Hi, an exhibition integrator has asked us for a humanoid robot with a tablet for a head. It's for one customer's café, where it will stand on a platform by the entrance, wave, dance on the spot and hug visitors. It doesn't have to walk. We'd build 2 a year. The customer has already bought the tablet (257 x 175 x 8.6 mm, 570 g, 30-pin socket in the middle of its lower edge) and a phone on which visitors pick what it does (69 x 130 x 9.5 mm, 130 g, micro-USB below, audio jack on top). Both need a place on the body.

Standing, it should be 1.05 to 1.35 m to the top of the tablet, and under 10 kg so that one attendant can lift it. The feet get a flat patch 450 mm wide and 400 mm deep, with no fixings into the floor. Arms should reach at least 380 mm from the shoulder, carry 0.1 kg in each hand and turn any arm joint a quarter turn in half a second. The body should bob 30 mm to the music, on and off through a ten-hour day indoors. It runs from 12 V.

Children will hug it too. It has to be soft at belly, arms and shoulders, with no finger traps in reach from the front, but the customer wants the works to stay visible. If anyone hits stop, it must let go at once and must not fall on them. Stopped, it should stand a steady 12 N tug at shoulder height. Somebody will pull harder than that, or the power will fail, so plan for it. We're a general prototype workshop: machining, sheet work, welding, printing, plastics and electronics assembly, with outside suppliers for castings, mouldings, rubber, springs and finishing.

**Design reasoning**

**What café visitors ask of the structure**

1. **Load cases.** I set a budget of 7.5 kg, but the pieces add up to an estimated 9.1 kg, or 89 N. The soles and their pads, 0.9 kg of that, lie on the floor. With both feet down that leaves the joints 8.2 kg; I size them for 8.6 kg, or 84 N. Four cases matter: bobbing all day, hugging with loaded hands, stopping with a visitor in the arms, and being tugged without power.

2. **One servo size, doubled where needed.** A bus servo of 40.5 x 34.6 x 41.8 mm gives 4.7 N m peak and 270°/s. I allow 1.9 N m as lasting torque. An arm held straight out needs 0.67 kg x 9.81 x 0.2 m + 0.1 kg x 9.81 x 0.4 m = 1.7 N m, so one servo serves each arm joint. Waist pitch, hip roll, thigh, shank and ankle roll need more. A larger servo there would bring a second family of brackets and spares. Two standard ones back to back also hold their yoke from both sides. That makes 27 axes and 36 servos.

**Legs that bob without tipping the body**

3. **Two stacked parallelograms per leg.** Separate hip, knee and ankle pitch joints would take three servo pairs a leg and constant levelling. Parallel links of 136 mm keep hip, knee and ankle blocks level with two pairs, which saves four servos. The price is that the pelvis cannot pitch over the feet, so bows come from the waist.
   - A 30° squat lowers the body by 2 x 136 x (1 − cos 30°) = 36 mm.
   - With the weight shared evenly, it takes 42 N x 0.136 m x sin 30° = 2.9 N m of the pair's lasting 3.8 N m. One servo would not hold it.
   - At 60° the need is 5.0 N m, a peak load within 9.4 N m.

4. **Stops that carry the weight.** The links run from −15° to 60°. At −15° the knees are past straight, and the weight holds them on their stops during a hug. Each stop is a set screw whose 3.5 mm point runs in a 3.9 mm slot, too narrow for a finger. The same screws end the roll of hips and ankles at −10° and 25°.

5. **Long, outward soles.** Each is 183 x 347 mm and reaches 133 mm outward but 50 mm inward, which leaves 70 mm between the feet. The tug on the stopped robot sets that size. In 2 mm sheet the heels would bend by nearly 10 mm before the robot tips; in 3 mm plate they bend by 3 mm. Each hip turns 20° either way, so that its heel clears the standing one.

**A waist that leans into a hug**

6. **Pitch axis 18 mm ahead of the torso's middle.** I estimate 3.1 of 3.8 N m for a 5° lean with the arms out. With a centred axis, 40 N x 18 mm = 0.7 N m more would use up the lasting torque.

7. **Yaw bearings by load.** If one foot leaves the floor, the other hip carries 4.8 kg at 85 mm and 2.2 kg at 178 mm, about 8 N m. Hips and waist therefore turn on 30 x 41 x 5 crossed-roller rings, good for 35 N m of tilt. Neck and shoulders carry less and get 20 x 27 x 4 ball bearings.

8. **Dowels where screws would slip.** I estimate that a horn's four screws hold 2.5 N m by friction. The hip case puts 3.9 N m on each horn. The bob asks 1.4 N m of each knee horn, but a full crouch reaches the 2.5 N m that friction holds. So the hip roll, waist pitch and knee horns get two 2.5 mm dowels each. At peak they see 4.7 N m / 13 mm / 4.9 mm² = 74 MPa.

**Head, skin and phone**

9. **Neck.** Yaw, roll and pitch have one servo each. Tipped 25° forward, the tablet asks for 0.57 kg x 9.81 x 74 mm = 0.4 N m. Pegs and rubber buffers end roll and pitch at ±25°.

10. **Clear air cushions, not foam.** Foam would hide the works. There are 25 clear PVC cushions on belly, shoulders, arms and hands, and clear polycarbonate guards on legs and pelvis. The belly rings stand 94 mm ahead of the torso's middle and the phone's cradle 59 mm, so a visitor standing upright meets air before the phone.

**Power, stopping and leads**

11. **Supply off the robot.** All servos at lasting torque draw 36 x 1.2 = 43 A. Ten hours of that is 5 kWh, at least 20 kg of lithium cells. A 12 V lead to an inlet on the back wins. It comes from a cabinet whose battery bridges a mains failure. It feeds an 80 A main fuse and six fused rails.

12. **Two-stage stop.** The servos have no brakes. Cutting everything at once would free the visitor but could drop the robot. So the arms lose power at once, while legs, waist and neck keep theirs for 2 to 5 s and lower the robot onto its stops. An M5 eye bolt on the neck deck takes two safety lines for harder pulls.

13. **Slack looms.** Supply cores and a bus pair run down each limb, and every servo has its own lead from a splitter. Each arm's loom hangs in a 210 mm loop where the furthest reach needs 145 mm.

**Making two a year**

- Folded brackets: 5052 aluminium, 1 to 2.5 mm, laser-cut and bent at a radius of one thickness. Bearing seats are reamed after folding, so that they line up with the horn holes.
- Links, knee sides and soles: 6061-T6, cut flat. They have no folds, so the stronger alloy costs nothing in bending.
- Threads in sheet: press nuts, as 1 to 2.5 mm holds too few turns.
- Bearing seats, hubs, cups and flanges: milled or turned 6061, because they need true bores.
- Guards and hands: polycarbonate, cut and bent hot.
- Cushions: film halves vacuum-formed over simple forms and welded at a flat seam.
- Hood and phone cradle: nylon powder printing, which needs no tool for their pockets.
- Bought: servos, bearings, connectors, switches, valves, straps and fasteners.

**Assembly and service**

1. Address and centre the servos. Press in nuts and bearings.
2. Build the yaw units into the pelvis and close it.
3. Hang each leg from the hip down, one parallelogram at a time. Shims of 0.1 to 0.5 mm fill the gap between fork and horn. Dowel the hip and knee horns before their screws go in.
4. Build the torso with its back open, set it in the waist yoke and dowel it.
5. Add shoulders, arms with their cushions, neck and head.
6. Plug in the looms through the back, then fit the back plate with its hood.
7. Tie on the belly rings. Cutting six ties gives access again.

**Check against the brief**

- Height of 1,050 to 1,350 mm: met, 1,213 mm upright and about 1,240 mm with the head rolled fully to one side.
- Mass under 10 kg: not shown yet. The estimate is 9.1 kg as drawn, over my own budget, and the changes below must fit in the 0.9 kg left. Their masses are to be added up before release, and the robot weighed with them on board.
- Floor patch of 450 x 400 mm: met, 436 x 347 mm with no fixings.
- Reach of 380 mm: met, about 430 mm.
- 0.1 kg a hand: 1.7 of 1.9 N m as drawn. The weight and drag of bellows and elbow pads are still to be added to that sum.
- Quarter turn in 0.5 s: 0.33 s at rated speed. To be timed with cushions on, and with the bellows asked for below.
- 30 mm bob: met, 36 mm within lasting torque. Servo temperature over ten hours is to be tested with those bellows on.
- 12 V: met, as the servos take 9.6 to 12.6 V. Converters on board make 5 V for the logic, phone and tablet.
- Tablet and phone: met. The tablet sits on two ledges and foam tape, the phone in a chest cradle with 0.5 mm of play, and both leave room for their plugs.
- Wave, dance and hug: the model has moves for all three. Balance and fit round visitors, children included, are to be tested.
- Soft and visible: met at belly and shoulder housings and along most of the arms. The phone and the tablet's edges stay bare, as do the shoulders' yokes until bellows cover them and the insides of the elbows until they are padded.
- Finger traps: missed. Elbows, neck, waist, knees and, with the arms raised, shoulders are open at the front, and the leg links at the back. Clear soft bellows must close the front ones and pad the insides of the elbows, and clear guards the links. How they fold and fasten round the moving joints is to be worked out; a probe and the joints' drag are then to be tested.
- Letting go at once: the arms' own contactor cuts their power at once. How hard a visitor must push against the limp gears is to be tested.
- 12 N tug when stopped: met sideways by the sums here, to be tested forward and backward. With the centre of mass an estimated 25 mm behind the ankles, and 10 mm lost as the heels bend, tipping backward takes 89 N x 168 / 847 = 18 N, provided gear friction helps the weight to keep the links on their stops. Forward, 12 N x 0.219 m = 2.6 N m may swing the unpowered waist onto its front stop; what then tips the robot over its toes is to be worked out. Sideways, only gear friction holds the roll joints until the hips' and ankles' stops catch them at 10°, so that direction is weaker than backward. On those stops the centre of mass is some 57 mm off the middle, 28 mm short of the outer ankle's axis. Without that ankle's stop the robot would tip over it at 89 N x 28 / 785 = 3.2 N plus what gear friction holds. With the stop, and some 10 mm lost as the sole bends, it takes 89 N x 150 / 830 = 16 N to tip it over the sole's edge. Soles 40 mm narrower, and so 0.2 kg lighter, would let go at 87 N x 117 / 830 = 12.3 N, with next to nothing to spare.
- Not falling on anyone: missed by the robot alone. It needs safety lines, which the site must anchor; the integrator is still to be asked whether it can, without fixings into the floor. If the supply lead is yanked out there is no time to park, and I estimate that 5 to 10 N then topples it. One line from above won't do: with slack for the full crouch, 2 x 136 x (1 − cos 60°) = 136 mm, a hook 1 m up lets the neck fall nearly half a metre forward. So two lines come with the robot and run back at the eye's height, past either side of the stop button, short enough to catch it before its weight rests on a visitor; that catch is to be tested. A switch in each hook lies in series with the pendant's stop button, and blocks the show when the hook is off. The eye must bear the lines' sideways pull, and its size for that is to be worked out from the catch. A small battery on board must power the parking, for some of the 0.9 kg still free; its size, its place and how it takes over are to be worked out.

The model that follows still lacks the bellows and elbow pads, the guards over the leg links, the parking battery and an eye sized for the lines' sideways pull. Every one of them holds up its release.

design.py (build123d, millimetres) builds the pieces and their assembly, and ends with product, the parts list, where each made piece names the folder of its shop programs. Part 1 of 3:

FILE: design.py
"""Hugging humanoid with a tablet for a head: 27 axes, 36 bus servos in folded aluminium brackets, clear air cushions."""
import math
from collections import defaultdict
from contextlib import contextmanager

from build123d import *


# Sheet, film and holes. The aluminium's cut edges are tumbled or chamfered 0.2 to 0.3, and are drawn square
COVER, THIN, THICK, STRONG, PLATE = 1, 1.5, 2, 2.5, 5   # aluminium; a bend's inside radius is one thickness
SHIM = 0.3                                  # between a horn and its fork, hub or bracket, picked from 0.1 to 0.5 to fill the gap
GUARD_T, GUARD_R = 1, 3                     # clear polycarbonate, bent hot
FILM, SEAM, SPOUT_D = 0.4, 2, 4             # cushion film, its welded flange, the valve's stem
SQUEEZE = 0.6                               # a ring's seam is this much narrower than the frame's sides, and so centres it
TAPE = 2                                    # foam tape
CUSHION_GAP, CUSHION_PAD = 4, (18, 7)       # a cushion's seam stands off the frame; adhesive foam pads bridge the gap and hold it
M25, M3, M5, M6 = 2.5, 3, 5, 6              # threads
FREE25, FREE3 = 2.8, 3.4                    # their clearance holes
CLINCH_HOLE, STOP_HOLE = 4.2, 6.4           # self-clinching nuts M2.5 and M3, and M5: no sheet is tapped
EDGE_THREAD, TAP_RUNOUT = 7, 1              # blind threads in a plate's edge, and the drilled hole beyond them
CABLE_HOLE, CABLE_BORE = 16, 12             # rubber grommets, wide enough for the leads' plugs
TRUNK_HOLE, TRUNK_BORE = 25, 19
TIE_BASE, TIE_HIGH, TIE_BORE = 9, 5, 7      # adhesive mount with its cable tie
EYE_TIE_T, EYE_TIE_REACH = 1.5, 8           # cable tie with a screw eye, where a cable or cushion pulls
SUPPLY_WIRE, LEG_WIRE, ARM_WIRE, NECK_WIRE = 4.5, 3, 2.4, 2     # single cores of 6, 2.5, 1.5 and 0.75 mm2
BUS_PAIR, SERVO_LEAD, ARM_CABLE, SPLITTER = 2, 2, 6, 8          # RS485 pair; four PTFE cores of 0.2 mm2; two arm wires and a pair in a sheath
USB_CABLE, SIGNAL_CABLE, STOP_CABLE, SWITCH_WIRE, RIBBON_T = 2.5, 2, 3.5, 1.4, 1

# Bus servo, 40.5 x 34.6 x 41.8: the axis is z, the horn's side z = 0, the far end -y
SERVO_W, SERVO_L, SERVO_H, SERVO_BOSS = 34.6, 40.5, 40.5, 1.3
SERVO_NEAR = 14                             # axis to the near end
SERVO_FAR = SERVO_L - SERVO_NEAR
SERVO_OFFSET = SERVO_L / 2 - SERVO_NEAR     # axis to the middle of the case
CASE_X, CASE_NEAR, CASE_FAR = 13.5, 10, -22.5   # fixing holes
NEAR_HOLES = [(-CASE_X, CASE_NEAR), (CASE_X, CASE_NEAR)]
FAR_HOLES = [(-CASE_X, CASE_FAR), (CASE_X, CASE_FAR)]
CASE_HOLES = NEAR_HOLES + FAR_HOLES
END_HOLES = [-8, -32.5]                     # in both end faces
CASE_THREAD = 6
COLLAR_D, COLLAR_H = 23, 1.5                # the pilot round the horn
SOCKET_X, SOCKET_Y, SOCKET = 5, 23, (8, 5, 5)   # two keyed bus sockets in the back, each with a notch to the far end for its lead
SOCKET_Z, PLUG_PROUD = SERVO_H - SOCKET[2] / 2, 1.5
HORN_D, HORN_TOP, HORN_GAP, HORN_CIRCLE, HORN_EYE = 20, 5, 0.5, 13, 6
HORN_HOLES = [(HORN_CIRCLE / 2 * math.cos(math.radians(a)), HORN_CIRCLE / 2 * math.sin(math.radians(a))) for a in (45, 135, 225, 315)]
HORN_PASS, EYE_DEEP, LEAD_IN = COLLAR_D + 0.2, 3, 0.5
# Hip roll, waist pitch and knees ask as much of a horn as its screws' friction holds, or more: two dowels ISO 2338 carry their torque
DOWEL_D, DOWEL_L, DOWEL_DEEP = 2.5, 8, 4
DOWEL_HOLE, HORN_DOWELS = DOWEL_D + 0.02, [(0, s * HORN_CIRCLE / 2) for s in (1, -1)]   # reamed, with room for retaining compound
SHAFT_D, SHAFT_L = 8, 8
SERVO_RATED, SERVO_PEAK, SERVO_SPEED = 1.9, 4.7, 270

# Passive pivot: flanged ball bearing MF84ZZ on a bush
PIVOT_BORE, PIVOT_OD, PIVOT_W, PIVOT_FLANGE_D, PIVOT_FLANGE, PIVOT_RING = 4, 8, 3, 9.2, 0.6, 5.2
PIVOT_SEAT = PIVOT_OD - 0.01                # reamed N7 for the bearing
RUN_GAP = HORN_TOP - THICK                  # between a block and the link beside it
BUSH_COLLAR = RUN_GAP + THICK + PIVOT_FLANGE - PIVOT_W
BUSH_FOOT_D, BUSH_FOOT, BUSH_NECK_D, BUSH_HOLE = 8, 1.8, 5, 2.6
BUSH_JOURNAL = PIVOT_BORE - 0.02
BUSH_L = BUSH_COLLAR + PIVOT_W - 0.2        # short of the inner ring's face, so that the screw clamps the ring
PIVOT_LOBE = 9

# Slewing joints: a bearing in a seat between servo and wall. Heights are from the servo's face.
# The seat is centred on the servo's collar and the hub on its horn; the wall nips the outer ring, and the shim leaves the servo's shaft free of thrust.
SEAT_TOP, NIP, SEAT_R = 9, 0.1, 4
SEAT_H, SEAT_PILOT, SEAT_SINK, SEAT_SINK_D = SEAT_TOP - NIP, COLLAR_D + 0.03, 3, 5
SLEW_WALL, SLEW_GAP = SEAT_TOP + THICK, 4   # to the wall's outside; from there to the yoke
HUB_FOOT, HUB_TOP = HORN_TOP + SHIM, SLEW_WALL + SLEW_GAP
# Neck and shoulders: thin-section ball bearing 6704
SLEW_BORE, SLEW_OD, SLEW_W, SLEW_RING, SLEW_PASS = 20, 27, 4, 22.4, 24.5
SEAT, SEAT_SCREWS = (35, 17, 26.5), (27, 20)    # width, near end, far end; the spread of the wall's screws
HUB_JOURNAL, HUB_D = SLEW_BORE + 0.01, 22   # k5 in the turning ring
HUB_SPIGOT, HUB_PILOT, HUB_NOSE = HORN_EYE - 0.02, HORN_EYE - 0.2, 1.5  # in the horn's eye and in the yoke's
# Waist and hips: crossed-roller ring 30 x 41 x 5, which bears 35 N m of tilt. Its inner ring is clamped between a cup on the horn and a flange under the yoke
ROLLER_BORE, ROLLER_OD, ROLLER_W, ROLLER_RING, ROLLER_PASS = 30, 41, 5, 35, 37
ROLLER_SEAT, ROLLER_SCREWS = (46, 23, 27), (36, 36)
CUP_D, CUP_BORE, CUP_FOOT, CUP_TOP = 34, HORN_D + 0.03, 2, 7
CUP_JOURNAL, FLANGE_SPIGOT = ROLLER_BORE + 0.01, ROLLER_BORE - 0.02
FLANGE_D, FLANGE_T, FLANGE_PILOT, FLANGE_CIRCLE = 44, 3.5, 22, 37
FLANGE_HOLES = [(FLANGE_CIRCLE / 2 * math.cos(math.radians(a)), FLANGE_CIRCLE / 2 * math.sin(math.radians(a))) for a in range(30, 360, 60)]
# Twists of the arms: a plain bearing, pressed on the servo's collar, runs on the horn's rim and under the bracket
TWIST_TOP, TWIST_PLAY = HORN_TOP + SHIM, 0.15   # the bracket lies on a shim, picked to leave 0.05 to 0.1 over the bush, whose rim rises as it is pressed on
TWIST_D, TWIST_H, TWIST_BORE, TWIST_SEAT = 32, TWIST_TOP - TWIST_PLAY, HORN_D + 0.1, COLLAR_D - 0.15
NUT_DISC_T = 4

# Legs
HIP_X = 85
LEG_W = 98                                  # over the hip, knee and ankle blocks
LEG_IN = LEG_W / 2 - THICK
LINK_IN = LEG_W / 2 + RUN_GAP
LINK_L, KNEE_SPAN, ROLL_TO_PIVOT = 136, 70, 60
PIVOT_Y, STAGGER = 50, 14                   # pivots lie ahead and behind; the rear ones are staggered
KNEE_AXIS = KNEE_SPAN / 2 - STAGGER
ROLL_DEPTH, ROLL_WEB, ROLL_SHOULDER = 116, 44, 20   # roll frame: over its cheeks, axis to its web and to its taper
ROLL_IN = ROLL_DEPTH / 2 - THICK
ROLL_YOKE_IN = ROLL_DEPTH / 2 + RUN_GAP + SHIM
ROLL_YOKE_WEB, ROLL_YOKE_SIDE, ROLL_TIP, ROLL_TIP_R = 23, 10, 55, 7
ROLL_APEX, ROLL_EYE = ROLL_TIP + ROLL_TIP_R + 6, 42
STOP_D, STOP_L = 5, 12
BLOCK_SCREWS = [(sx * x, sy * y) for x, y in ((37, 47), (29, 37)) for sx in (1, -1) for sy in (1, -1)]
BLOCK_WINDOW = (44, 62)
CROSS_W, CROSS_H, CROSS_WINDOW = 2 * LINK_IN, 55, (84, 33)
CROSS_OUT, CROSS_SHIFT, CROSS_SCREWS = 6, 15, (-20, 0, 20)      # off the pivots' line, off the link's middle
CROSS_FRONT, CROSS_REAR = LINK_L / 2 - CROSS_SHIFT, LINK_L / 2 + CROSS_SHIFT
GUARD_SCREWS, GUARD_SPACER = [(-47, 10), (47, 10)], 10
THIGH_GUARD = (128, 66, -52, 43)            # width, depth, and its ends along the link from the cross plate's middle
SHANK_GUARD = (150, 90, -38, 56)
TIE_Z, TIE_Y0, TIE_Y1, TIE_HOLE, TIE_PITCH = 21.5, -14, 26, 24, 28
TIE_SCREWS, WEB_SCREW_X = (-6, 14), 36
KNEE_WINDOW, LINK_EDGE = (40, 22), 5

# End stops of legs and waist: the point of a set screw ISO 4028 M5 x 10 runs in a slot too narrow for a finger, behind the sheet that carries it
STOP_SCREW_L, DOG_D, DOG_L, DOG_CLEAR, STOP_PLAY = 10, 3.5, 2.5, 0.3, 0.2
LINK_RANGE, HIP_ROLL_RANGE, WAIST_RANGE = (-15, 60), (-10, 25), (-10, 20)   # 15 past straight the weight locks the knees; at 60 the robot crouches; the ankles roll as far as the hips
KNEE_SWING = (LINK_RANGE[1] - LINK_RANGE[0]) / 2
KNEE_STOP_R, HIP_STOP_R, WAIST_STOP_R, WAIST_STOP_ANGLE = 20, 32, 32, 10
KNEE_STOP = tuple(Vector(0, KNEE_STOP_R).rotate(Axis.Z, LINK_RANGE[1] - KNEE_SWING))[:2]    # on the rear link, so that its slot lies on the servo's face
# The neck's: two pegs on the servo meet a rubber buffer inside the yoke
NECK_TILT, BUFFER_T, BUFFER_Y, PEG_D, PEG_L = 25, 4, (12.5, 20.5), 5, 3

# Feet
PAD_T, RISER_H, RISER_T = 2, 18, 6
RISER_Y, RISER_SCREW_X, RISER_WINDOW = 53, 38, (60, 10)
FOOT_SCREWS = [(x, y) for x in (-RISER_SCREW_X, RISER_SCREW_X) for y in (-RISER_Y, RISER_Y)]
SOLE_T, SOLE_IN, SOLE_OUT, SOLE_TOE, SOLE_HEEL = 3, -50, 133, -143, 204
TOE_W, TOE_FRONT, TOE_LIP, TOE_CREASE, TOE_BACK, TOE_H = 100, -128, 26, -106, -70, 72
TOE_SCREWS = [(-35, -136), (35, -136)]

# Heights
SOLE_TOP = PAD_T + SOLE_T
ANKLE_Z = SOLE_TOP + RISER_H + ROLL_YOKE_WEB
KNEE_Z = ANKLE_Z + ROLL_TO_PIVOT + LINK_L + KNEE_SPAN / 2
HIP_Z = 2 * KNEE_Z - ANKLE_Z
PELVIS_Z = HIP_Z + ROLL_YOKE_WEB + SLEW_GAP

# Pelvis
PELVIS_W, PELVIS_D, PELVIS_H, PELVIS_FLANGE, PELVIS_SKIRT = 256, 100, 56, 12.5, 2
PELVIS_IN = PELVIS_D / 2 - COVER
PELVIS_COLUMNS, PELVIS_EDGE = (-108, -36, 36, 108), 7.5
PELVIS_SCREWS = [(x, z) for x in PELVIS_COLUMNS for z in (PELVIS_EDGE, PELVIS_H - PELVIS_EDGE)]
SWITCH_X, PANEL_HOLE = 108, 16              # switch and stop button have the M16 x 1 panel thread
PELVIS_TIE = (24, 16)                       # the legs' looms are tied to the back
PELVIS_GUARD = (62, 140, 56)                # from, to, down
PELVIS_GUARD_SCREWS = [(76, -30), (76, 30)]
IMU_AT = (-40, 28)

# Torso: heights above the waist's pitch axis
WAIST_LEG, WAIST_YOKE_D = 33, 56
WAIST_Y = -18                               # the axis lies ahead of the torso's middle, under the weight of a hug
WAIST_STOP = tuple(Vector(WAIST_Y, 0) + Vector(WAIST_STOP_R, 0).rotate(Axis.Z, WAIST_STOP_ANGLE))[:2]
WAIST_Z = PELVIS_Z + PELVIS_H + SLEW_GAP + WAIST_LEG
TORSO_W, TORSO_D = 104, 88
TORSO_IN = TORSO_D / 2 - COVER
TORSO_BOTTOM, TORSO_TOP, TORSO_FLANGE, DECK_FLANGE = 19, 290, 14.5, 28
SIDE_SCREWS = [(44.5, z) for z in (71, 132, 193, 254)] + [(42.5, 40)]
DECK_SCREWS = [(42, 268), (42, 282.5)]
TORSO_SCREWS = [(s * x, z) for x, z in SIDE_SCREWS + DECK_SCREWS for s in (1, -1)]
NECK_GROMMET, TABLET_GROMMET = (38, 0), (-30, 26)   # left of the neck, and behind it
# An eye bolt for two safety lines stands in a block on the neck deck's rear flange
EYE_BLOCK, EYE_BLOCK_Z, EYE_BLOCK_SCREW, EYE_OUT = (20, 15, 20), 276, 6.5, 9
EYE_SCREWS = [(-EYE_BLOCK_SCREW, EYE_BLOCK_Z), (EYE_BLOCK_SCREW, EYE_BLOCK_Z)]
EYE_BORE, EYE_WIRE, EYE_COLLAR, EYE_SHANK = 12, 5, (11, 3), 12
# Both boards stand on the chest plate, one on the other, with every socket toward the open back
SPACER_L, STACK_L, STUD_L, BOARD_T, BOARD_R = 10, 20, 6, 1.6, 2
POWER_BOARD, POWER_Z, POWER_SCREWS = (74, 200), 136, [(x, z) for z in (90, 230) for x in (25, -25)]
CONTROL_BOARD, CONTROL_Z, CONTROL_SPREAD = (70, 50), 61, (60, 40)
CONTROL_HOLES = [(x * CONTROL_SPREAD[0] / 2, y * CONTROL_SPREAD[1] / 2) for x in (-1, 1) for y in (-1, 1)]
STACK_HOLES = [(x, y + CONTROL_Z - POWER_Z) for x, y in CONTROL_HOLES]
POWER_HOLES = [(x, z - POWER_Z) for x, z in POWER_SCREWS]
BRANCH_X, BRANCH_ROWS, INLET_PLUG = 30, {"arm": 75, "trunk": 57, "leg": 39}, (9.5, -17)     # one of each on both sides of the power board
BUS_X, BUS_ROWS = 31, {"arm": 22, "trunk": 13, "leg": 4}    # and the plugs of their RS485 pairs
POWER_PLUGS = {"ribbon": (0, -40), "stop": (-29, -29), "switch": (29, -30), "phone": (-30, -14), "tablet": (30, -14)}
CONTROL_PLUGS = {"ribbon": (0, -18), "tablet": (-28, -5), "sensor": (29, -5)}
# The hood on the back carries the supply's inlet, two sockets and the stop button; under it lie the fuses
HOOD, HOOD_T, HOOD_Z, HOOD_SCREWS = (56, 88, 74), 2, 210, (66, 72)
STOP_BUTTON_OUT = 60                        # from the back plate: a palm on it clears the eye bolt, whose two lines run past either side
INLET, INLET_SCREWS, INLET_PROUD = (36.8, 48, 15.9), (19, 26), 10   # two-pole connector SB50; its screws' spread, and their height above its mouth
SOCKETS_AT, PENDANT_HOLE = (-28, 36), 8     # in the hood's sides: the pendant's M8 x 1 socket, and the loudspeakers' M6 x 0.5 jack
PANEL_PLAY = 0.3
PHONE, PHONE_Z = (69, 9.5, 130), 238
CRADLE_BACK, CRADLE_WALL, CRADLE_H, CRADLE_PLAY = 3.5, 1.5, 104, 0.5
CRADLE_SCREWS = [spot for x, z in POWER_SCREWS[2:] for spot in ((x, z), (x, DECK_SCREWS[0][1]))]
PHONE_JACK, JACK_D, JACK_L = -12, 3.5, 14   # in the phone's top edge
BELLY_TUBE, BELLY_HIGH = 44, 23
BELLY_END, BELLY_GAP, BELLY_VALVE = 42, 8, 30   # a belly ring is open at the back: the middle of its tube's round ends, the gap between its lugs, its valves' angle
LUG_X, LUG_HOLE, LUG_BAR = 12, 7, 4
BELLY_RINGS = [44 + 47 * k for k in range(3)]

# Shoulders and arms
SHOULDER_Z, SHOULDER_OUT, SHOULDER_H, SHOULDER_D = 219, 137, 92, 52
SHOULDER_FLANGE = 13
SHOULDER_L = SHOULDER_OUT - TORSO_W / 2
SHOULDER_SCREWS = [(x, y) for x in (-33.5, 33.5) for y in (-34, 34)]
BRACE_SCREWS = [(y, SHOULDER_L - 8) for y in (-37.5, 0, 37.5)]
SHORT_YOKE, NECK_YOKE, LONG_YOKE = 26, 34, 45    # axis to the web
YOKE_NOSE, CLIP_L, CHEEK_START = 10, 34, 17.5
YOKE_HORN = SERVO_H / 2 + HORN_TOP + SHIM + STRONG      # from the servo's middle to the outsides of a yoke's cheeks
YOKE_IDLER = SERVO_H / 2 + SERVO_BOSS + BUSH_COLLAR + PIVOT_W - PIVOT_FLANGE
ARM_L = 96                                  # a bending axis to the face of the twisting horn
ARM_SLIT, ARM_WINDOW, ARM_TIE = 37.5, 48, 76    # along the arm plates
PALM_W, PALM_L, PALM_T = 50, 43, 31.6
HAND_T, HAND_W, HAND_ROOT, HAND_KNUCKLE, HAND_POINT, HAND_R = 1.5, 54, 9, 82, 125, 4
HAND_SCREWS = [(-15, 35), (15, 35)]
RING_GRIP, RING_TUBE, RING_HIGH = (SERVO_W - SQUEEZE, 58), 20, 22
RING_PITCH, UPPER_RING, FOREARM_RING = 45, 70, 23
RING_BACK = RING_GRIP[1] / 2 - SERVO_H / 2 - THIN - CUSHION_GAP     # glued to the front plate, a ring leaves room for the loom behind
HAND_GRIP = (PALM_T + 2 * HAND_T + 2 * CUSHION_GAP, YOKE_HORN + YOKE_IDLER + 2 * CUSHION_GAP)
HAND_TUBE, HAND_HIGH, HAND_RINGS = 16, 17, (25, 62)
ELBOW_W, ELBOW_TUBE, ELBOW_REACH, ELBOW_LOBES = 64, 16, 10, (20, 3.5, -13)
PILLOW, PILLOW_HIGH = (92, 44), 22
PILLOW_X = 103
SHOULDER_STRAP, SHOULDER_STRAPS = (15, 0.5), (80, 116)  # clear straps round the housing, to which the pillows are welded
ELBOW_STRAP, ELBOW_STRAP_X = (10, 0.5), 13  # and round the elbow's servo and its three cushions

# Head
TABLET, TABLET_Z = (257, 8.6, 175), 109     # its middle above the neck's pitch axis
HEAD_WEB, HEAD_TOP = 22.5, 135
HEAD_SCREWS = [(x, z) for x in (-9, 9) for z in (65, 125)]
TABLET_PLATE, LEDGE_X, LEDGE_W = (170, 135), 62, 18
TABLET_TAPE, TABLET_TAPE_X = (18, 110), 74

NECK_ROLL = -2
ARM_POSE = {1: dict(pitch=3, roll=15, twist=0, elbow=0, turn=0, wrist=0),
            -1: dict(pitch=90, roll=33, twist=0, elbow=88, turn=-60, wrist=0)}

LOW = (Align.CENTER, Align.CENTER, Align.MIN)
HIGH = (Align.CENTER, Align.CENTER, Align.MAX)
FRONT = Plane.XZ                            # sketch x, y are x, z
SIDE = Plane.YZ                             # sketch x, y are y, z
THROUGH = 400


# Sketches that many pieces share

def rounded(*corners):
    """An outline through (x, y) or (x, y, radius)."""
    with BuildSketch() as outline:
        points = [c[:2] for c in corners]
        turn = sum(a[0] * b[1] - a[1] * b[0] for a, b in zip(points, points[1:] + points[:1]))
        Polygon(*(points if turn > 0 else points[::-1]), align=None)
        for x, y, radius in (c for c in corners if len(c) == 3):
            fillet(outline.vertices().sort_by_distance((x, y, 0))[0], radius)
    return outline.sketch


def both_sides(*corners):
    """A symmetric outline from the corners of its +x half."""
    return rounded(*corners, *[(-c[0], *c[1:]) for c in corners[::-1] if c[0]])


def folded(points, t, radius=None):
    """The section of a sheet that lies to the left of the line through these points, bent at each corner."""
    radius, line = radius or t, [Vector(*p) for p in points]
    ways = [(b - a).normalized() for a, b in zip(line, line[1:])]
    left = [Vector(-w.Y, w.X) for w in ways]
    near, far = [points[0]], [tuple(line[0] + left[0] * t)[:2]]
    for k in range(1, len(line) - 1):
        inward = ways[k - 1].cross(ways[k]).Z > 0
        mitre = (left[k - 1] + left[k]) * (t / (1 + left[k - 1].dot(left[k])))
        near.append((*points[k], radius + t * inward))
        far.append((*tuple(line[k] + mitre)[:2], radius + t * (not inward)))
    return rounded(*near, points[-1], tuple(line[-1] + left[-1] * t)[:2], *far[::-1])


def channel(width, web, tip, t, radius=None):
    """A U of this outside width: its web's outside at y = web, its legs' ends at y = tip."""
    points = [(-width / 2, tip), (-width / 2, web), (width / 2, web), (width / 2, tip)]
    return folded(points if tip > web else points[::-1], t, radius)


def holes(d, spots):
    with BuildSketch() as pattern:
        with Locations(*spots):
            Circle(d / 2)
    return pattern.sketch


def windows(w, h, radius, spots=((0, 0),)):
    with BuildSketch() as pattern:
        with Locations(*spots):
            RectangleRounded(w, h, radius)
    return pattern.sketch


def grid(w, h, y=0):
    return [(sx * w / 2, y + sy * h / 2) for sx in (-1, 1) for sy in (-1, 1)]


def mirrored(spots):
    return [(s * x, y) for x, y in spots for s in (1, -1)]


def horn_pattern():
    return holes(FREE25, HORN_HOLES) + holes(HORN_EYE, [(0, 0)])


def servo_pattern():
    return holes(FREE25, CASE_HOLES) + holes(HORN_PASS, [(0, 0)])


def seat_pattern(spread, opening):
    return holes(FREE25, grid(*spread)) + holes(opening, [(0, 0)])


def flange_pattern():
    return holes(FREE25, FLANGE_HOLES) + holes(FLANGE_PILOT + 0.2, [(0, 0)])


def plug_window(y):
    """The way to a servo's two sockets."""
    return windows(2 * SOCKET_X + SOCKET[0] + 1, SOCKET[1] + 2, 1, [(0, y)])


def stop_slot(r, start, end, d=DOG_D):
    """The arc in which a pin runs; the pin meets its ends at these angles."""
    play, width = math.degrees(STOP_PLAY / r), d + 2 * STOP_PLAY
    ends = [Vector(r, 0).rotate(Axis.Z, angle) for angle in (start + play, end - play)]
    with BuildSketch() as slot:
        Circle(r + width / 2)
        Circle(r - width / 2, mode=Mode.SUBTRACT)
        Polygon((0, 0), *[2 * end for end in ends], align=None, mode=Mode.INTERSECT)
        add(holes(width, ends))
    return slot.sketch


def cut(sketch, depth=None):
    """Cuts a sketch right through the piece, or so deep along its normal."""
    start = sketch if depth else Pos(sketch.faces()[0].normal_at() * -THROUGH) * sketch
    extrude(start, amount=depth or 2 * THROUGH, mode=Mode.SUBTRACT)


def tap_edge(plane, spots):
    """Blind M2.5 holes along the plane's normal."""
    cut(plane * holes(M25, spots), EDGE_THREAD)
    cut(plane * holes(M25 - 0.45, spots), EDGE_THREAD + TAP_RUNOUT)


def trim(sketch):
    """Keeps what lies inside an outline."""
    extrude(sketch, amount=THROUGH, both=True, mode=Mode.INTERSECT)


def facing(origin, z, y):
    """The plane at origin with this normal, whose sketch y runs along y."""
    return Plane(origin, x_dir=Vector(y).cross(Vector(z)), z_dir=z)


X, Y, Z = Vector(1, 0, 0), Vector(0, 1, 0), Vector(0, 0, 1)


# Legs. Hip and ankle pieces stand on the roll axis, with z toward the knee.

def roll_fork():
    with BuildPart() as p:
        extrude(SIDE * channel(2 * (ROLL_YOKE_IN + THICK), -ROLL_YOKE_WEB, ROLL_APEX, THICK), amount=LEG_W / 2, both=True)
        trim(FRONT * both_sides((LEG_W / 2, -ROLL_YOKE_WEB), (LEG_W / 2, ROLL_YOKE_SIDE - ROLL_YOKE_WEB, 4), (0, ROLL_APEX, ROLL_TIP_R)))
        cut(FRONT * horn_pattern())
        cut(FRONT * holes(FREE25, [(0, ROLL_TIP)]))
    return p.part


def make_roll_yoke():
    """The hip's: its web is whole round the flange."""
    with BuildPart() as p:
        add(roll_fork())
        cut(flange_pattern() + windows(14, 80, 6, [(-36, 0), (36, 0)]))
        cut(FRONT * holes(STOP_HOLE, [(0, HIP_STOP_R)]), -ROLL_DEPTH)
        cut(FRONT * holes(DOWEL_HOLE, HORN_DOWELS))
    return p.part


def make_ankle_yoke():
    with BuildPart() as p:
        add(roll_fork())
        cut(FRONT * holes(FREE3, [(0, ROLL_EYE)]))
        cut(FRONT * holes(STOP_HOLE, [(0, HIP_STOP_R)]), -ROLL_DEPTH)
        cut(holes(FREE3, FOOT_SCREWS) + windows(76, 86, 10))
    return p.part


def make_roll_frame():
    with BuildPart() as p:
        extrude(SIDE * channel(ROLL_DEPTH, ROLL_WEB, -SERVO_NEAR - 1, THICK), amount=LEG_W / 2, both=True)
        trim(FRONT * both_sides((LEG_W / 2, ROLL_WEB), (LEG_W / 2, ROLL_SHOULDER, 4), (16.5, -SERVO_NEAR, 4)))
        cut(facing((0, 0, 0), Y, -Z) * servo_pattern())
        cut(windows(*BLOCK_WINDOW, 4) + holes(CLINCH_HOLE, BLOCK_SCREWS))
        cut(windows(14, 56, 4, [(-33, 0), (33, 0)]))
        cut(FRONT * stop_slot(HIP_STOP_R, 90 - HIP_ROLL_RANGE[1], 90 - HIP_ROLL_RANGE[0]))  # in both cheeks, so that it serves both hips
    return p.part


def make_pivot_frame():
    reach, front, rear = PIVOT_Y + PIVOT_LOBE, ROLL_TO_PIVOT, ROLL_TO_PIVOT + STAGGER
    low = ROLL_WEB + 12
    with BuildPart() as p:
        extrude(FRONT * channel(LEG_W, ROLL_WEB, rear + 10, THICK), amount=reach, both=True)
        trim(SIDE * rounded((-reach, ROLL_WEB), (reach, ROLL_WEB), (reach, rear + PIVOT_LOBE, PIVOT_LOBE), (PIVOT_Y - 6, rear + PIVOT_LOBE, PIVOT_LOBE),
                            (10, low, 10), (-22, low, 10), (6 - PIVOT_Y, front + PIVOT_LOBE, PIVOT_LOBE), (-reach, front + PIVOT_LOBE, PIVOT_LOBE)))
        cut(SIDE * holes(CLINCH_HOLE, [(-PIVOT_Y, front), (PIVOT_Y, rear)]))
        cut(windows(*BLOCK_WINDOW, 4) + holes(FREE3, BLOCK_SCREWS))
    return p.part


def make_stop_post():
    with BuildPart() as p:
        Cylinder(STOP_D / 2, STOP_L, align=LOW)
        chamfer(p.edges().group_by(Axis.Z)[-1], 0.3)
        cut(holes(M25, [(0, 0)]))
    return p.part


def make_knee_side():
    back, top, nose = PIVOT_Y + SERVO_W / 2 + 1, KNEE_AXIS + SERVO_FAR + 0.5, KNEE_SPAN / 2 + PIVOT_LOBE
    half = [(back, top, 4), (PIVOT_Y - SERVO_W / 2 - 2, top, 4), (18, 28, 8), (-24, 28, 8), (6 - PIVOT_Y, nose, PIVOT_LOBE),
            (-PIVOT_Y - PIVOT_LOBE, nose, PIVOT_LOBE), (-PIVOT_Y - PIVOT_LOBE, nose - 16, 6), (-34, 6, 6)]
    with BuildPart() as p:
        extrude(SIDE * rounded(*half, *[(y, -z, r) for y, z, r in half[::-1]]), amount=THICK / 2, both=True)
        for s in (1, -1):
            cut(facing((0, PIVOT_Y, s * KNEE_AXIS), X, -s * Z) * (servo_pattern() + stop_slot(KNEE_STOP_R, -90 - KNEE_SWING, KNEE_SWING - 90)))
            cut(SIDE * holes(CLINCH_HOLE, [(-PIVOT_Y, s * KNEE_SPAN / 2)]))
            cut(SIDE * holes(FREE25, [(y, s * TIE_Z) for y in TIE_SCREWS]))
        cut(SIDE * windows(50, 30, 8, [(1, 0)]))
    return p.part


def make_knee_tie():
    middle = (TIE_Y0 + TIE_Y1) / 2
    with BuildPart() as p:
        with Locations((0, middle)):
            Box(2 * LEG_IN, TIE_Y1 - TIE_Y0, PLATE)
        cut(holes(TIE_HOLE, [(k * TIE_PITCH, middle - 2) for k in (-1, 0, 1)]))
        for s in (1, -1):
            tap_edge(facing((s * LEG_IN, 0, 0), -s * X, Y), [(0, y) for y in TIE_SCREWS])
        tap_edge(facing((0, TIE_Y1, 0), -Y, Z), [(-WEB_SCREW_X, 0), (WEB_SCREW_X, 0)])
    return p.part


def make_knee_web():
    with BuildPart() as p:
        extrude(windows(2 * LEG_IN - 1, 2 * TIE_Z + 8, 2), amount=THIN)
        cut(windows(*KNEE_WINDOW, 5) + holes(FREE25, grid(2 * WEB_SCREW_X, 2 * TIE_Z)))
    return p.part


def link(middle, knee_r, *shoulder):
    """A link's bar: the knee's pivot at the origin, z along it, y outward; an ear carries the cross plate. shoulder: the inner edge's corners at the knee."""
    ear, end, r = CROSS_OUT + 5, LINK_L + PIVOT_LOBE, PIVOT_LOBE
    with BuildPart() as p:
        extrude(SIDE * rounded((-knee_r, -knee_r, knee_r - 1), (knee_r, -knee_r, knee_r - 1), (knee_r, 12), (ear, middle - CROSS_H / 2), (ear, middle + CROSS_H / 2),
                               (r, LINK_L - 12), (r, end, r - 1), (-r, end, r - 1), (-r, LINK_L - 8, 8), (-LINK_EDGE, LINK_L - 22, 8), *shoulder),
                amount=THICK / 2, both=True)
        cut(SIDE * holes(FREE25, [(CROSS_OUT, middle + z) for z in CROSS_SCREWS]))
        cut(SIDE * holes(PIVOT_SEAT, [(0, LINK_L)]))
    return p.part


def make_front_link():
    with BuildPart() as p:
        add(link(CROSS_FRONT, PIVOT_LOBE, (-LINK_EDGE, 28, 8), (-PIVOT_LOBE, 10, 8)))
        cut(SIDE * holes(PIVOT_SEAT, [(0, 0)]))
    return p.part


def make_rear_link():
    with BuildPart() as p:
        add(link(CROSS_REAR, HORN_D / 2 + 2, (-LINK_EDGE, 34, 8), (-16, 22, 7)))
        cut(SIDE * (horn_pattern() + holes(STOP_HOLE, [KNEE_STOP])))
        cut(SIDE * holes(DOWEL_HOLE, HORN_DOWELS))
    return p.part


def make_cross_plate():
    with BuildPart() as p:
        Box(CROSS_W, CROSS_H, PLATE)
        cut(windows(*CROSS_WINDOW, 5) + holes(M25, GUARD_SCREWS))
        for s in (1, -1):
            tap_edge(facing((s * CROSS_W / 2, 0, 0), -s * X, Y), [(0, y) for y in CROSS_SCREWS])
    return p.part


def leg_guard(width, depth, start, end):
    with BuildPart() as p:
        extrude(facing((0, start, 0), Y, Z) * channel(width, GUARD_T, -depth, GUARD_T, GUARD_R), amount=end - start)
        trim(SIDE * rounded((start, 5), (start, -depth, 6), (end, -depth, 6), (end, 5)))
        cut(holes(FREE3, GUARD_SCREWS))
    return p.part


def make_thigh_guard():
    return leg_guard(*THIGH_GUARD)


def make_shank_guard():
    return leg_guard(*SHANK_GUARD)


def sole_outline(inset=0):
    x0, x1, y0, y1 = SOLE_IN + inset, SOLE_OUT - inset, SOLE_TOE + inset, SOLE_HEEL - inset
    return rounded((x0, y0, 3), (x1, y0, 10), (x1, y1, 10), (x0, y1, 3))


def make_left_sole():
    with BuildPart() as p:
        extrude(sole_outline(), amount=SOLE_T)
        cut(holes(FREE3, FOOT_SCREWS + TOE_SCREWS))
        cut(windows(76, 86, 10) + windows(76, 84, 10, [(0, 107)]))  # under the ankle and behind it
    return p.part


def make_right_sole():
    with BuildPart() as p:
        add(make_left_sole())
        mirror(about=Plane.YZ, mode=Mode.REPLACE)
    return p.part


def make_sole_pad():
    """A rubber frame under the sole's rim and risers; turned over for the other foot."""
    rim, toe, x = 9, 14, (SOLE_IN + SOLE_OUT) / 2
    bays = [(SOLE_TOE + toe, -RISER_Y - 8), (8 - RISER_Y, RISER_Y - 8), (RISER_Y + 8, SOLE_HEEL - rim)]
    with BuildPart() as p:
        extrude(sole_outline(1), amount=PAD_T / 2, both=True)
        for y0, y1 in bays:
            cut(windows(SOLE_OUT - SOLE_IN - 2 * rim, y1 - y0, 8, [(x, (y0 + y1) / 2)]))
        cut(holes(7, FOOT_SCREWS + TOE_SCREWS))
    return p.part


def make_foot_riser():
    with BuildPart() as p:
        Box(LEG_W, RISER_T, RISER_H, align=LOW)
        cut(holes(M3, [(-RISER_SCREW_X, 0), (RISER_SCREW_X, 0)]))
        cut(FRONT * windows(*RISER_WINDOW, 4, [(0, RISER_H / 2)]))
    return p.part


def make_toe_cover():
    line = [(SOLE_TOE + 1, 0), (TOE_FRONT, 0), (TOE_FRONT, TOE_LIP), (TOE_CREASE, TOE_H - 14), (TOE_BACK, TOE_H)]
    with BuildPart() as p:
        extrude(SIDE * folded(line, GUARD_T, GUARD_R), amount=TOE_W / 2, both=True)
        cut(holes(FREE3, TOE_SCREWS), GUARD_T)
    return p.part


# Pivots and slewing joints

def make_pivot_bush():
    journal = BUSH_JOURNAL / 2
    with BuildPart() as p:
        revolve(FRONT * rounded((BUSH_HOLE / 2, 0), (BUSH_FOOT_D / 2 - LEAD_IN, 0), (BUSH_FOOT_D / 2, LEAD_IN), (BUSH_FOOT_D / 2, BUSH_FOOT), (BUSH_NECK_D / 2, BUSH_FOOT),
                                (BUSH_NECK_D / 2, BUSH_COLLAR), (journal, BUSH_COLLAR), (journal, BUSH_L - 0.3), (journal - 0.3, BUSH_L), (BUSH_HOLE / 2, BUSH_L)), Axis.Z)
    return p.part


def seat(size, spread, bore, width, passage):
    """The servo is screwed to its underside, and its top to the wall."""
    w, near, far = size
    with BuildPart() as p:
        extrude(windows(w, near + far, SEAT_R, [(0, (near - far) / 2)]), amount=SEAT_H)
        cut(holes(SEAT_PILOT, [(0, 0)]) + holes(FREE25, FAR_HOLES) + holes(M25, grid(*spread)))
        cut(Pos(Z=COLLAR_H) * holes(passage, [(0, 0)]), SEAT_H)
        cut(Pos(Z=SEAT_TOP - width) * holes(bore, [(0, 0)]), width)
        cut(Pos(Z=SEAT_SINK) * holes(SEAT_SINK_D, FAR_HOLES), SEAT_H)
        chamfer(p.edges().filter_by(GeomType.CIRCLE).group_by(Axis.Z)[-1].sort_by(SortBy.RADIUS)[-1], 0.3)
    return p.part


def make_bearing_seat():
    return seat(SEAT, SEAT_SCREWS, SLEW_OD, SLEW_W, SLEW_PASS)


def make_roller_seat():
    return seat(ROLLER_SEAT, ROLLER_SCREWS, ROLLER_OD, ROLLER_W, ROLLER_PASS)


def stepped(*steps):
    """Half the section of a turned piece, from (diameter, z) round its outline."""
    return FRONT * rounded(*[(d / 2, z) for d, z in steps])


def make_hub():
    low, high = HUB_FOOT - HUB_NOSE, HUB_TOP + HUB_NOSE
    with BuildPart() as p:
        revolve(stepped((0, low), (HUB_SPIGOT - 0.6, low), (HUB_SPIGOT, low + 0.3), (HUB_SPIGOT, HUB_FOOT), (HUB_JOURNAL - 2 * LEAD_IN, HUB_FOOT), (HUB_JOURNAL, HUB_FOOT + LEAD_IN),
                        (HUB_JOURNAL, SEAT_TOP), (HUB_D, SEAT_TOP), (HUB_D, HUB_TOP), (HUB_PILOT, HUB_TOP), (HUB_PILOT, high - 0.3), (HUB_PILOT - 0.6, high), (0, high)), Axis.Z)
        cut(holes(FREE25, HORN_HOLES))
    return p.part


def make_roller_cup():
    shoulder = SEAT_TOP - ROLLER_W
    with BuildPart() as p:
        revolve(stepped((CUP_BORE, CUP_FOOT), (CUP_D, CUP_FOOT), (CUP_D, shoulder), (CUP_JOURNAL, shoulder), (CUP_JOURNAL, CUP_TOP - LEAD_IN), (CUP_JOURNAL - 2 * LEAD_IN, CUP_TOP),
                        (HORN_EYE, CUP_TOP), (HORN_EYE, HUB_FOOT), (CUP_BORE, HUB_FOOT)), Axis.Z)
        cut(holes(FREE25, HORN_HOLES))
    return p.part


def make_roller_flange():
    low, under, high = CUP_TOP + NIP, HUB_TOP - FLANGE_T, HUB_TOP + THICK
    with BuildPart() as p:
        revolve(stepped((HORN_EYE, low), (FLANGE_SPIGOT - 2 * LEAD_IN, low), (FLANGE_SPIGOT, low + LEAD_IN), (FLANGE_SPIGOT, SEAT_TOP), (CUP_D, SEAT_TOP), (CUP_D, under), (FLANGE_D, under),
                        (FLANGE_D, HUB_TOP), (FLANGE_PILOT, HUB_TOP), (FLANGE_PILOT, high - LEAD_IN), (FLANGE_PILOT - 2 * LEAD_IN, high), (HORN_EYE, high)), Axis.Z)
        cut(holes(FREE25, HORN_HOLES) + holes(M25, FLANGE_HOLES))
    return p.part


def make_twist_bush():
    deep = COLLAR_H + 0.1
    with BuildPart() as p:
        revolve(stepped((TWIST_SEAT, 0), (TWIST_D, 0), (TWIST_D, TWIST_H), (TWIST_BORE, TWIST_H), (TWIST_BORE, deep), (TWIST_SEAT, deep)), Axis.Z)
    return p.part


def make_horn_shim():
    with BuildPart() as p:
        Cylinder(HORN_D / 2 - LEAD_IN, SHIM, align=LOW)
        cut(holes(FREE25, HORN_HOLES + HORN_DOWELS) + holes(HORN_EYE + 0.2, [(0, 0)]))
    return p.part


def make_nut_disc():
    """Takes the four screws of a horn pattern where two brackets meet."""
    with BuildPart() as p:
        Cylinder(HORN_D / 2, NUT_DISC_T, align=LOW)
        cut(holes(M25, HORN_HOLES) + holes(HORN_EYE, [(0, 0)]))
    return p.part


# Pelvis: its underside is z = 0

def pelvis_channel():
    with BuildPart() as p:
        extrude(SIDE * channel(2 * PELVIS_IN, 0, PELVIS_FLANGE, THICK), amount=PELVIS_W / 2 - 3 * COVER, both=True)
        cut(FRONT * holes(CLINCH_HOLE, PELVIS_SCREWS[0::2]))
    return p.part


def make_pelvis_floor():
    with BuildPart() as p:
        add(pelvis_channel())
        for s in (1, -1):
            cut(Pos(s * HIP_X) * seat_pattern(ROLLER_SCREWS, ROLLER_PASS))
        cut(windows(56, 68, 10))
    return p.part


def make_pelvis_lid():
    """Made like the floor, and fitted turned over about y."""
    with BuildPart() as p:
        add(pelvis_channel())
        cut(seat_pattern(ROLLER_SCREWS, ROLLER_PASS))
        cut(holes(CLINCH_HOLE, mirrored(PELVIS_GUARD_SCREWS)))
    return p.part


def make_pelvis_front():
    with BuildPart() as p:
        extrude(FRONT * windows(PELVIS_W, PELVIS_H + PELVIS_SKIRT, 1, [(0, (PELVIS_H - PELVIS_SKIRT) / 2)]), amount=COVER)
        cut(FRONT * (holes(FREE3, PELVIS_SCREWS) + holes(PANEL_HOLE + PANEL_PLAY, [(SWITCH_X, PELVIS_H / 2)])))
    return p.part


def make_pelvis_back():
    with BuildPart() as p:
        extrude(channel(PELVIS_W, PELVIS_D / 2, 0.3 - PELVIS_IN, COVER), amount=PELVIS_H)
        cut(FRONT * holes(FREE3, PELVIS_SCREWS))
        cut(FRONT * (holes(TRUNK_HOLE, [(0, PELVIS_H / 2)]) + windows(56, 30, 6, [(x, PELVIS_H / 2) for x in (-78, 78)])))  # the cables' way in, and vents
    return p.part


def make_pelvis_guard():
    """Lies on the lid; its y runs outward."""
    start, end, down = PELVIS_GUARD
    with BuildPart() as p:
        extrude(SIDE * folded([(start, 0), (end - GUARD_T, 0), (end - GUARD_T, -down)], GUARD_T, GUARD_R), amount=PELVIS_D / 2 + 2, both=True)
        trim(FRONT * both_sides((PELVIS_D / 2 + 2, 5), (PELVIS_D / 2 + 2, -down, 6)))
        cut(holes(FREE3, [(y, x) for x, y in PELVIS_GUARD_SCREWS]))
    return p.part


# Waist and torso: the waist's pitch axis is z = 0

def make_waist_yoke():
    half = WAIST_YOKE_D / 2
    with BuildPart() as p:
        extrude(FRONT * channel(TORSO_W + 2 * (RUN_GAP + SHIM + STRONG), -WAIST_LEG, 15, STRONG), amount=half, both=True)
        trim(SIDE * rounded((-half, -WAIST_LEG), (half, -WAIST_LEG), (half, 12 - WAIST_LEG, 4), (half - 6, 14.5, 9), (-half, 10.5, 10)))
        cut(SIDE * (Pos(WAIST_Y) * horn_pattern() + holes(STOP_HOLE, [WAIST_STOP])))
        cut(SIDE * Pos(WAIST_Y) * holes(DOWEL_HOLE, HORN_DOWELS))
        cut(flange_pattern())
    return p.part


def make_torso_side():
    """The left one. Its web's outside is y = 0, its flanges point to -y, and x runs forward."""
    flat, neck, low = TORSO_IN - 2 * THICK - 1, TORSO_TOP - DECK_FLANGE - 2, -SERVO_NEAR - 1
    upper = [(flat, TORSO_BOTTOM), (TORSO_IN + 1, TORSO_BOTTOM), (TORSO_IN + 1, neck), (flat, neck), (flat, TORSO_TOP, 2)]
    with BuildPart() as p:
        extrude(Pos(Z=low) * channel(2 * TORSO_IN, 0, -TORSO_FLANGE, THICK), amount=TORSO_TOP - low)
        trim(FRONT * rounded((flat, low, 5), *upper, *[(-x, *rest) for x, *rest in upper[::-1]], (-flat, TORSO_BOTTOM - 6, 3), (-19, low, 5)))
        cut(SIDE * holes(CLINCH_HOLE, [(x - TORSO_W / 2, z) for x, z in SIDE_SCREWS]))
        cut(facing((-WAIST_Y, 0, 0), Y, -Z) * servo_pattern())
        cut(FRONT * holes(CLINCH_HOLE, [(x, SHOULDER_Z + y) for x, y in SHOULDER_SCREWS]))
        cut(facing((-WAIST_Y, 0, 0), Y, Z) * stop_slot(WAIST_STOP_R, WAIST_STOP_ANGLE - WAIST_RANGE[1], WAIST_STOP_ANGLE - WAIST_RANGE[0]))
        cut(FRONT * (windows(62, 64, 8, [(0, 70), (0, 142)]) + windows(44, 72, 8, [(0, SHOULDER_Z)])))
    return p.part


def make_right_torso_side():
    with BuildPart() as p:
        add(make_torso_side())
        mirror(about=Plane.YZ, mode=Mode.REPLACE)
    return p.part


def make_neck_deck():
    with BuildPart() as p:
        extrude(SIDE * channel(2 * TORSO_IN, TORSO_TOP, TORSO_TOP - DECK_FLANGE, THICK), amount=TORSO_W / 2 - THICK - 0.3, both=True)
        cut(FRONT * holes(CLINCH_HOLE, mirrored(DECK_SCREWS)))
        cut(FRONT * (holes(CLINCH_HOLE, CRADLE_SCREWS[1::2]) + windows(34, 12, 4, [(0, TORSO_TOP - 17)])), TORSO_D)
        cut(FRONT * holes(CLINCH_HOLE, EYE_SCREWS), -TORSO_D)
        cut(seat_pattern(SEAT_SCREWS, SLEW_PASS) + holes(CABLE_HOLE, [NECK_GROMMET, TABLET_GROMMET]))
    return p.part


def make_eye_block():
    """Lies on the deck's flange at y = 0."""
    with BuildPart() as p:
        with Locations((0, EYE_BLOCK[1] / 2)):
            Box(*EYE_BLOCK)
        cut(FRONT * holes(FREE3, mirrored([(EYE_BLOCK_SCREW, 0)])))
        cut(holes(M5, [(0, EYE_OUT)]))
    return p.part


def torso_plate():
    with BuildPart() as p:
        extrude(FRONT * windows(TORSO_W, TORSO_TOP - TORSO_BOTTOM, 2, [(0, (TORSO_TOP + TORSO_BOTTOM) / 2)]), amount=COVER / 2, both=True)
        cut(FRONT * holes(FREE3, TORSO_SCREWS))
    return p.part


def phone_windows():
    return windows(56, 40, 8, [(0, PHONE_Z - 38)]) + windows(56, 24, 8, [(0, PHONE_Z + 11)])


def make_chest_plate():
    with BuildPart() as p:
        add(torso_plate())
        cut(FRONT * holes(FREE3, POWER_SCREWS + CRADLE_SCREWS[1::2]))
        cut(FRONT * phone_windows())  # behind the phone
    return p.part


LUG_SCREWS = mirrored([(LUG_X, z + EYE_TIE_REACH) for z in BELLY_RINGS])


def make_back_plate():
    with BuildPart() as p:
        add(torso_plate())
        cut(FRONT * windows(EYE_BLOCK[0] + 2, 2 * (TORSO_TOP - EYE_BLOCK_Z) + EYE_BLOCK[2] + 2, 1, [(0, TORSO_TOP)]))
        cut(FRONT * holes(CLINCH_HOLE, grid(*HOOD_SCREWS, HOOD_Z) + LUG_SCREWS))
        cut(FRONT * windows(HOOD[0] - 2 * HOOD_T, HOOD[1] - 2 * HOOD_T, 4, [(0, HOOD_Z)]))
        cut(FRONT * windows(60, 7, 3, [(0, z + k) for z in BELLY_RINGS[:2] for k in (19, 29, 39)]))  # vents
    return p.part


INLET_Y = INLET_SCREWS[1] - INLET_PROUD - HOOD[1] / 2
INLET_HOLES = mirrored([(INLET_SCREWS[0] / 2, INLET_Y)])

def make_hood():
    """Stands on the back plate's outside, z = 0; y is up. The inlet is screwed to its back wall, and looks down through its floor."""
    w, h, deep = HOOD
    with BuildPart() as p:
        extrude(windows(w, h, 4), amount=deep)
        fillet(p.edges().group_by(Axis.Z)[-1], 3)
        extrude(windows(HOOD_SCREWS[0] + 9, 11, 4, [(0, s * HOOD_SCREWS[1] / 2) for s in (1, -1)]), amount=HOOD_T)
        cut(windows(w - 2 * HOOD_T, h - 2 * HOOD_T, 2), deep - HOOD_T)
        cut(holes(FREE3, grid(*HOOD_SCREWS) + INLET_HOLES))
        with Locations((0, -h / 2, deep - HOOD_T)):
            Box(INLET[0] + 2 * PANEL_PLAY, 3 * HOOD_T, INLET[2] + PANEL_PLAY, align=HIGH, mode=Mode.SUBTRACT)
        cut(facing((0, 0, STOP_BUTTON_OUT), Y, Z) * holes(PANEL_HOLE + PANEL_PLAY, [(0, 0)]), h)
        cut(SIDE * holes(PENDANT_HOLE + PANEL_PLAY, [SOCKETS_AT]), -w)
        cut(SIDE * holes(M6 + PANEL_PLAY, [SOCKETS_AT]), w)
        cut(SIDE * windows(4, 52, 1.9, [(8 * k, deep / 2) for k in range(-1, 5)]))  # vents
        cut(FRONT * windows(4, 38, 1.9, [(8 * k, 28) for k in range(-2, 3)]), h)
    return p.part


def make_phone_cradle():
    """Its back is y = 0; the phone slides down behind two lips onto two ledges."""
    w, t, h = PHONE
    bottom, front = PHONE_Z - h / 2, CRADLE_BACK + t + CRADLE_PLAY
    with BuildPart() as p:
        extrude(FRONT * rounded((-w / 2 - 2, bottom - 2, 9), (w / 2 + 2, bottom - 2, 9), (w / 2 + 2, bottom + CRADLE_H, 2), (-w / 2 - 2, bottom + CRADLE_H, 2)), amount=front + CRADLE_WALL)
        cut(FRONT.offset(CRADLE_BACK) * both_sides((w / 2 + CRADLE_PLAY, bottom, 7), (w / 2 + CRADLE_PLAY, bottom + h)), t + CRADLE_PLAY)
        cut(FRONT.offset(front) * windows(w - 3, h, 6, [(0, PHONE_Z + 1.5)]), CRADLE_WALL)
        cut(FRONT.offset(CRADLE_BACK) * windows(16, 10, 1, [(0, bottom)]), t + 3)  # micro-USB plug
        cut(FRONT * (holes(FREE3, CRADLE_SCREWS) + phone_windows()))
        cut(FRONT.offset(CRADLE_WALL) * holes(6.6, CRADLE_SCREWS), t + 4)
    return p.part


def board(size, screws):
    with BuildPart() as p:
        extrude(windows(*size, BOARD_R), amount=BOARD_T)
        cut(holes(3.2, screws))
    return p.part


def make_power_board():
    return board(POWER_BOARD, POWER_HOLES + STACK_HOLES)


def make_control_board():
    return board(CONTROL_BOARD, CONTROL_HOLES)


# Shoulders, arms and neck. Yokes and clips stand on their servo's axis, at the middle of its case, and arm plates at its face.

def make_shoulder_end():
    """The housing's outer wall and roof. The torso's side is z = 0; z is the shoulder's pitch axis, y up."""
    half, top = SHOULDER_D / 2 - THICK, SHOULDER_H / 2
    wall, roof = top - 2 * THICK - 0.5, half - 2 * THICK - 1
    with BuildPart() as p:
        extrude(FRONT.offset(-wall) * channel(2 * half, SHOULDER_L, SHOULDER_L - SHOULDER_FLANGE, THICK), amount=wall + top)
        extrude(SIDE * folded([(wall, SHOULDER_L), (top, SHOULDER_L), (top, 10)][::-1], THICK), amount=roof, both=True)
        cut(seat_pattern(SEAT_SCREWS, SLEW_PASS))
        cut(SIDE * holes(CLINCH_HOLE, BRACE_SCREWS))
    return p.part


def make_shoulder_brace():
    """The housing's front or back wall, with a foot on the torso's side."""
    inside, foot = SHOULDER_D / 2 - THICK, SHOULDER_SCREWS[-1][0] + 5.5
    long, high, rib = 31, 37, 3.5
    cross = facing((0, 0, long + 8), X, Y)
    with BuildPart() as p:
        extrude(FRONT * folded([(inside, SHOULDER_L), (inside, 0), (foot, 0)], THICK), amount=SHOULDER_H / 2, both=True)
        cut(holes(FREE3, SHOULDER_SCREWS[2:]))
        cut(SIDE * holes(FREE25, BRACE_SCREWS))
        for s in (1, -1):
            cut(cross * rounded((0, s * rib, 2), (long - rib, s * high, 2), (rib - long, s * high, 2)))
            cut(cross * rounded((s * rib, 0, 2), (s * long, high - rib, 2), (s * long, rib - high, 2)))
    return p.part


def yoke(leg):
    """The horn's cheek lies at +z, the bearing's at -z, and the web at +y."""
    with BuildPart() as p:
        extrude(SIDE * folded([(-YOKE_NOSE, -YOKE_IDLER), (leg, -YOKE_IDLER), (leg, YOKE_HORN), (-YOKE_NOSE, YOKE_HORN)], STRONG), amount=SERVO_W / 2, both=True)
        trim(both_sides((SERVO_W / 2, leg), (SERVO_W / 2, -YOKE_NOSE, YOKE_NOSE)))
        cut(horn_pattern(), YOKE_HORN)
        cut(holes(PIVOT_SEAT, [(0, 0)]), -YOKE_IDLER)
        cut(FRONT * horn_pattern(), -leg)
    return p.part


def make_short_yoke():
    return yoke(SHORT_YOKE)


def make_neck_yoke():
    return yoke(NECK_YOKE)


def make_long_yoke():
    return yoke(LONG_YOKE)


def make_neck_buffer():
    """Lies inside a neck yoke's cheek, between the ways of the two pegs."""
    r, peg = math.hypot(CASE_X, CASE_NEAR), math.degrees(math.atan2(CASE_NEAR, CASE_X))
    with BuildPart() as p:
        extrude(windows(SERVO_W, BUFFER_Y[1] - BUFFER_Y[0], 1, [(0, sum(BUFFER_Y) / 2)]), amount=BUFFER_T)
        cut(stop_slot(r, 0, peg + NECK_TILT, PEG_D) + stop_slot(r, 180 - peg - NECK_TILT, 180, PEG_D))
    return p.part


def make_servo_clip():
    with BuildPart() as p:
        extrude(facing((0, 0, 0), X, Y) * channel(SERVO_H + 2 * THICK, -CLIP_L, -CHEEK_START, THICK), amount=SERVO_W / 2, both=True)
        cut(holes(FREE25, FAR_HOLES) + plug_window(-SOCKET_Y))
        cut(FRONT * horn_pattern())
    return p.part


ARM_PLATE_SCREWS = FAR_HOLES + [(0, HORN_TOP - ARM_L - z) for z in END_HOLES]


def make_arm_plate():
    end = ARM_L - HORN_TOP - 1
    with BuildPart() as p:
        extrude(windows(SERVO_W, end - CHEEK_START, 2, [(0, -(end + CHEEK_START) / 2)]), amount=THIN)
        cut(holes(FREE25, ARM_PLATE_SCREWS) + plug_window(-SOCKET_Y) + windows(17, 2.5, 1, [(0, -ARM_SLIT)]))
        cut(windows(17, 13, 3, [(0, -ARM_WINDOW)]))  # the leads' way in
    return p.part


def make_palm():
    """Its web is y = 0 and its cheeks run along y; the back of the hand is +z."""
    with BuildPart() as p:
        extrude(facing((0, 0, 0), X, Y) * channel(PALM_T, 0, PALM_L, THIN), amount=PALM_W / 2, both=True)
        trim(both_sides((PALM_W / 2, 0), (PALM_W / 2, PALM_L, 3)))
        cut(FRONT * horn_pattern())
        cut(holes(CLINCH_HOLE, HAND_SCREWS))
    return p.part


def make_hand():
    half = PALM_T / 2 + HAND_T
    with BuildPart() as p:
        extrude(SIDE * folded([(HAND_ROOT, -half), (HAND_POINT + 2, -half), (HAND_KNUCKLE, half), (HAND_ROOT, half)], HAND_T, HAND_R), amount=HAND_W / 2, both=True)
        cut(holes(FREE25, HAND_SCREWS))
    return p.part


def make_head_bracket():
    """Stands on the neck's pitch axis, z up; its web faces forward."""
    back = SERVO_W / 2
    with BuildPart() as p:
        extrude(Pos(Z=CHEEK_START) * channel(SERVO_H + 2 * THIN, -HEAD_WEB, back, THIN), amount=HEAD_TOP - CHEEK_START)
        trim(SIDE * rounded((-HEAD_WEB, CHEEK_START), (back, CHEEK_START, 2), (back, 34, 6), (10 - HEAD_WEB, HEAD_TOP, 3), (-HEAD_WEB, HEAD_TOP)))
        cut(SIDE * (holes(FREE25, [(x, -y) for x, y in FAR_HOLES]) + plug_window(SOCKET_Y)))
        cut(SIDE * rounded((-12, 42, 3), (8, 42, 3), (-12, 108, 2)))
        cut(FRONT * (holes(CLINCH_HOLE, HEAD_SCREWS) + windows(20, 36, 5, [(0, 95)])))
    return p.part


def make_tablet_plate():
    """Its back is y = 0; two ledges reach under the tablet."""
    (w, h), foot = TABLET_PLATE, TABLET_Z - TABLET[2] / 2
    root = foot + THIN + 1
    with BuildPart() as p:
        extrude(FRONT * both_sides((w / 2, root, 3), (w / 2, root + h, 8)), amount=THIN)
        ledge = SIDE * folded([(0, root), (0, foot - THIN), (-THIN - TAPE - 7, foot - THIN)][::-1], THIN)
        for s in (1, -1):
            extrude(Pos(s * LEDGE_X) * ledge, amount=LEDGE_W / 2, both=True)
        cut(FRONT * holes(FREE25, HEAD_SCREWS))
        cut(FRONT * windows(47, 56, 6, grid(78, 63, root + h / 2)))
    return p.part


def make_foam_tape():
    with BuildPart() as p:
        extrude(windows(*TABLET_TAPE, 2), amount=TAPE)
    return p.part


def make_cushion_pad():
    with BuildPart() as p:
        extrude(windows(*CUSHION_PAD, 1), amount=CUSHION_GAP + SEAM)
    return p.part


# Air cushions: two like halves of clear film, welded along the seam z = 0, with a valve in the seam at the back.

def dome(width, high):
    with BuildSketch() as section:
        if width == 2 * high:
            Circle(high)
        else:
            Ellipse(width / 2, high)
        Rectangle(width + 2, high + 1, align=(Align.CENTER, Align.MIN), mode=Mode.INTERSECT)
    return section.sketch


CUSHION_CORNER = 3


def air_ring(grip, tube, high, film):
    """Half a tube round a hole of this size, less the film."""
    x, y, bend = grip[0] / 2 - CUSHION_CORNER, grip[1] / 2 - CUSHION_CORNER, CUSHION_CORNER + SEAM + tube / 2
    section = dome(tube - 2 * film, high - film)
    with BuildPart() as p:
        extrude(facing((x + bend, 0, 0), Y, Z) * section, amount=y)
        revolve(facing((x + bend, y, 0), Y, Z) * section, Axis((x, y, 0), Z), 90)
        extrude(facing((0, y + bend, 0), X, Z) * section, amount=x)
        mirror(about=Plane.XZ)
        mirror(about=Plane.YZ)
    return p.part


def ring_seam(grip, tube):
    band = tube + 2 * SEAM
    return windows(grip[0] + 2 * band, grip[1] + 2 * band, CUSHION_CORNER + band) - windows(*grip, CUSHION_CORNER)
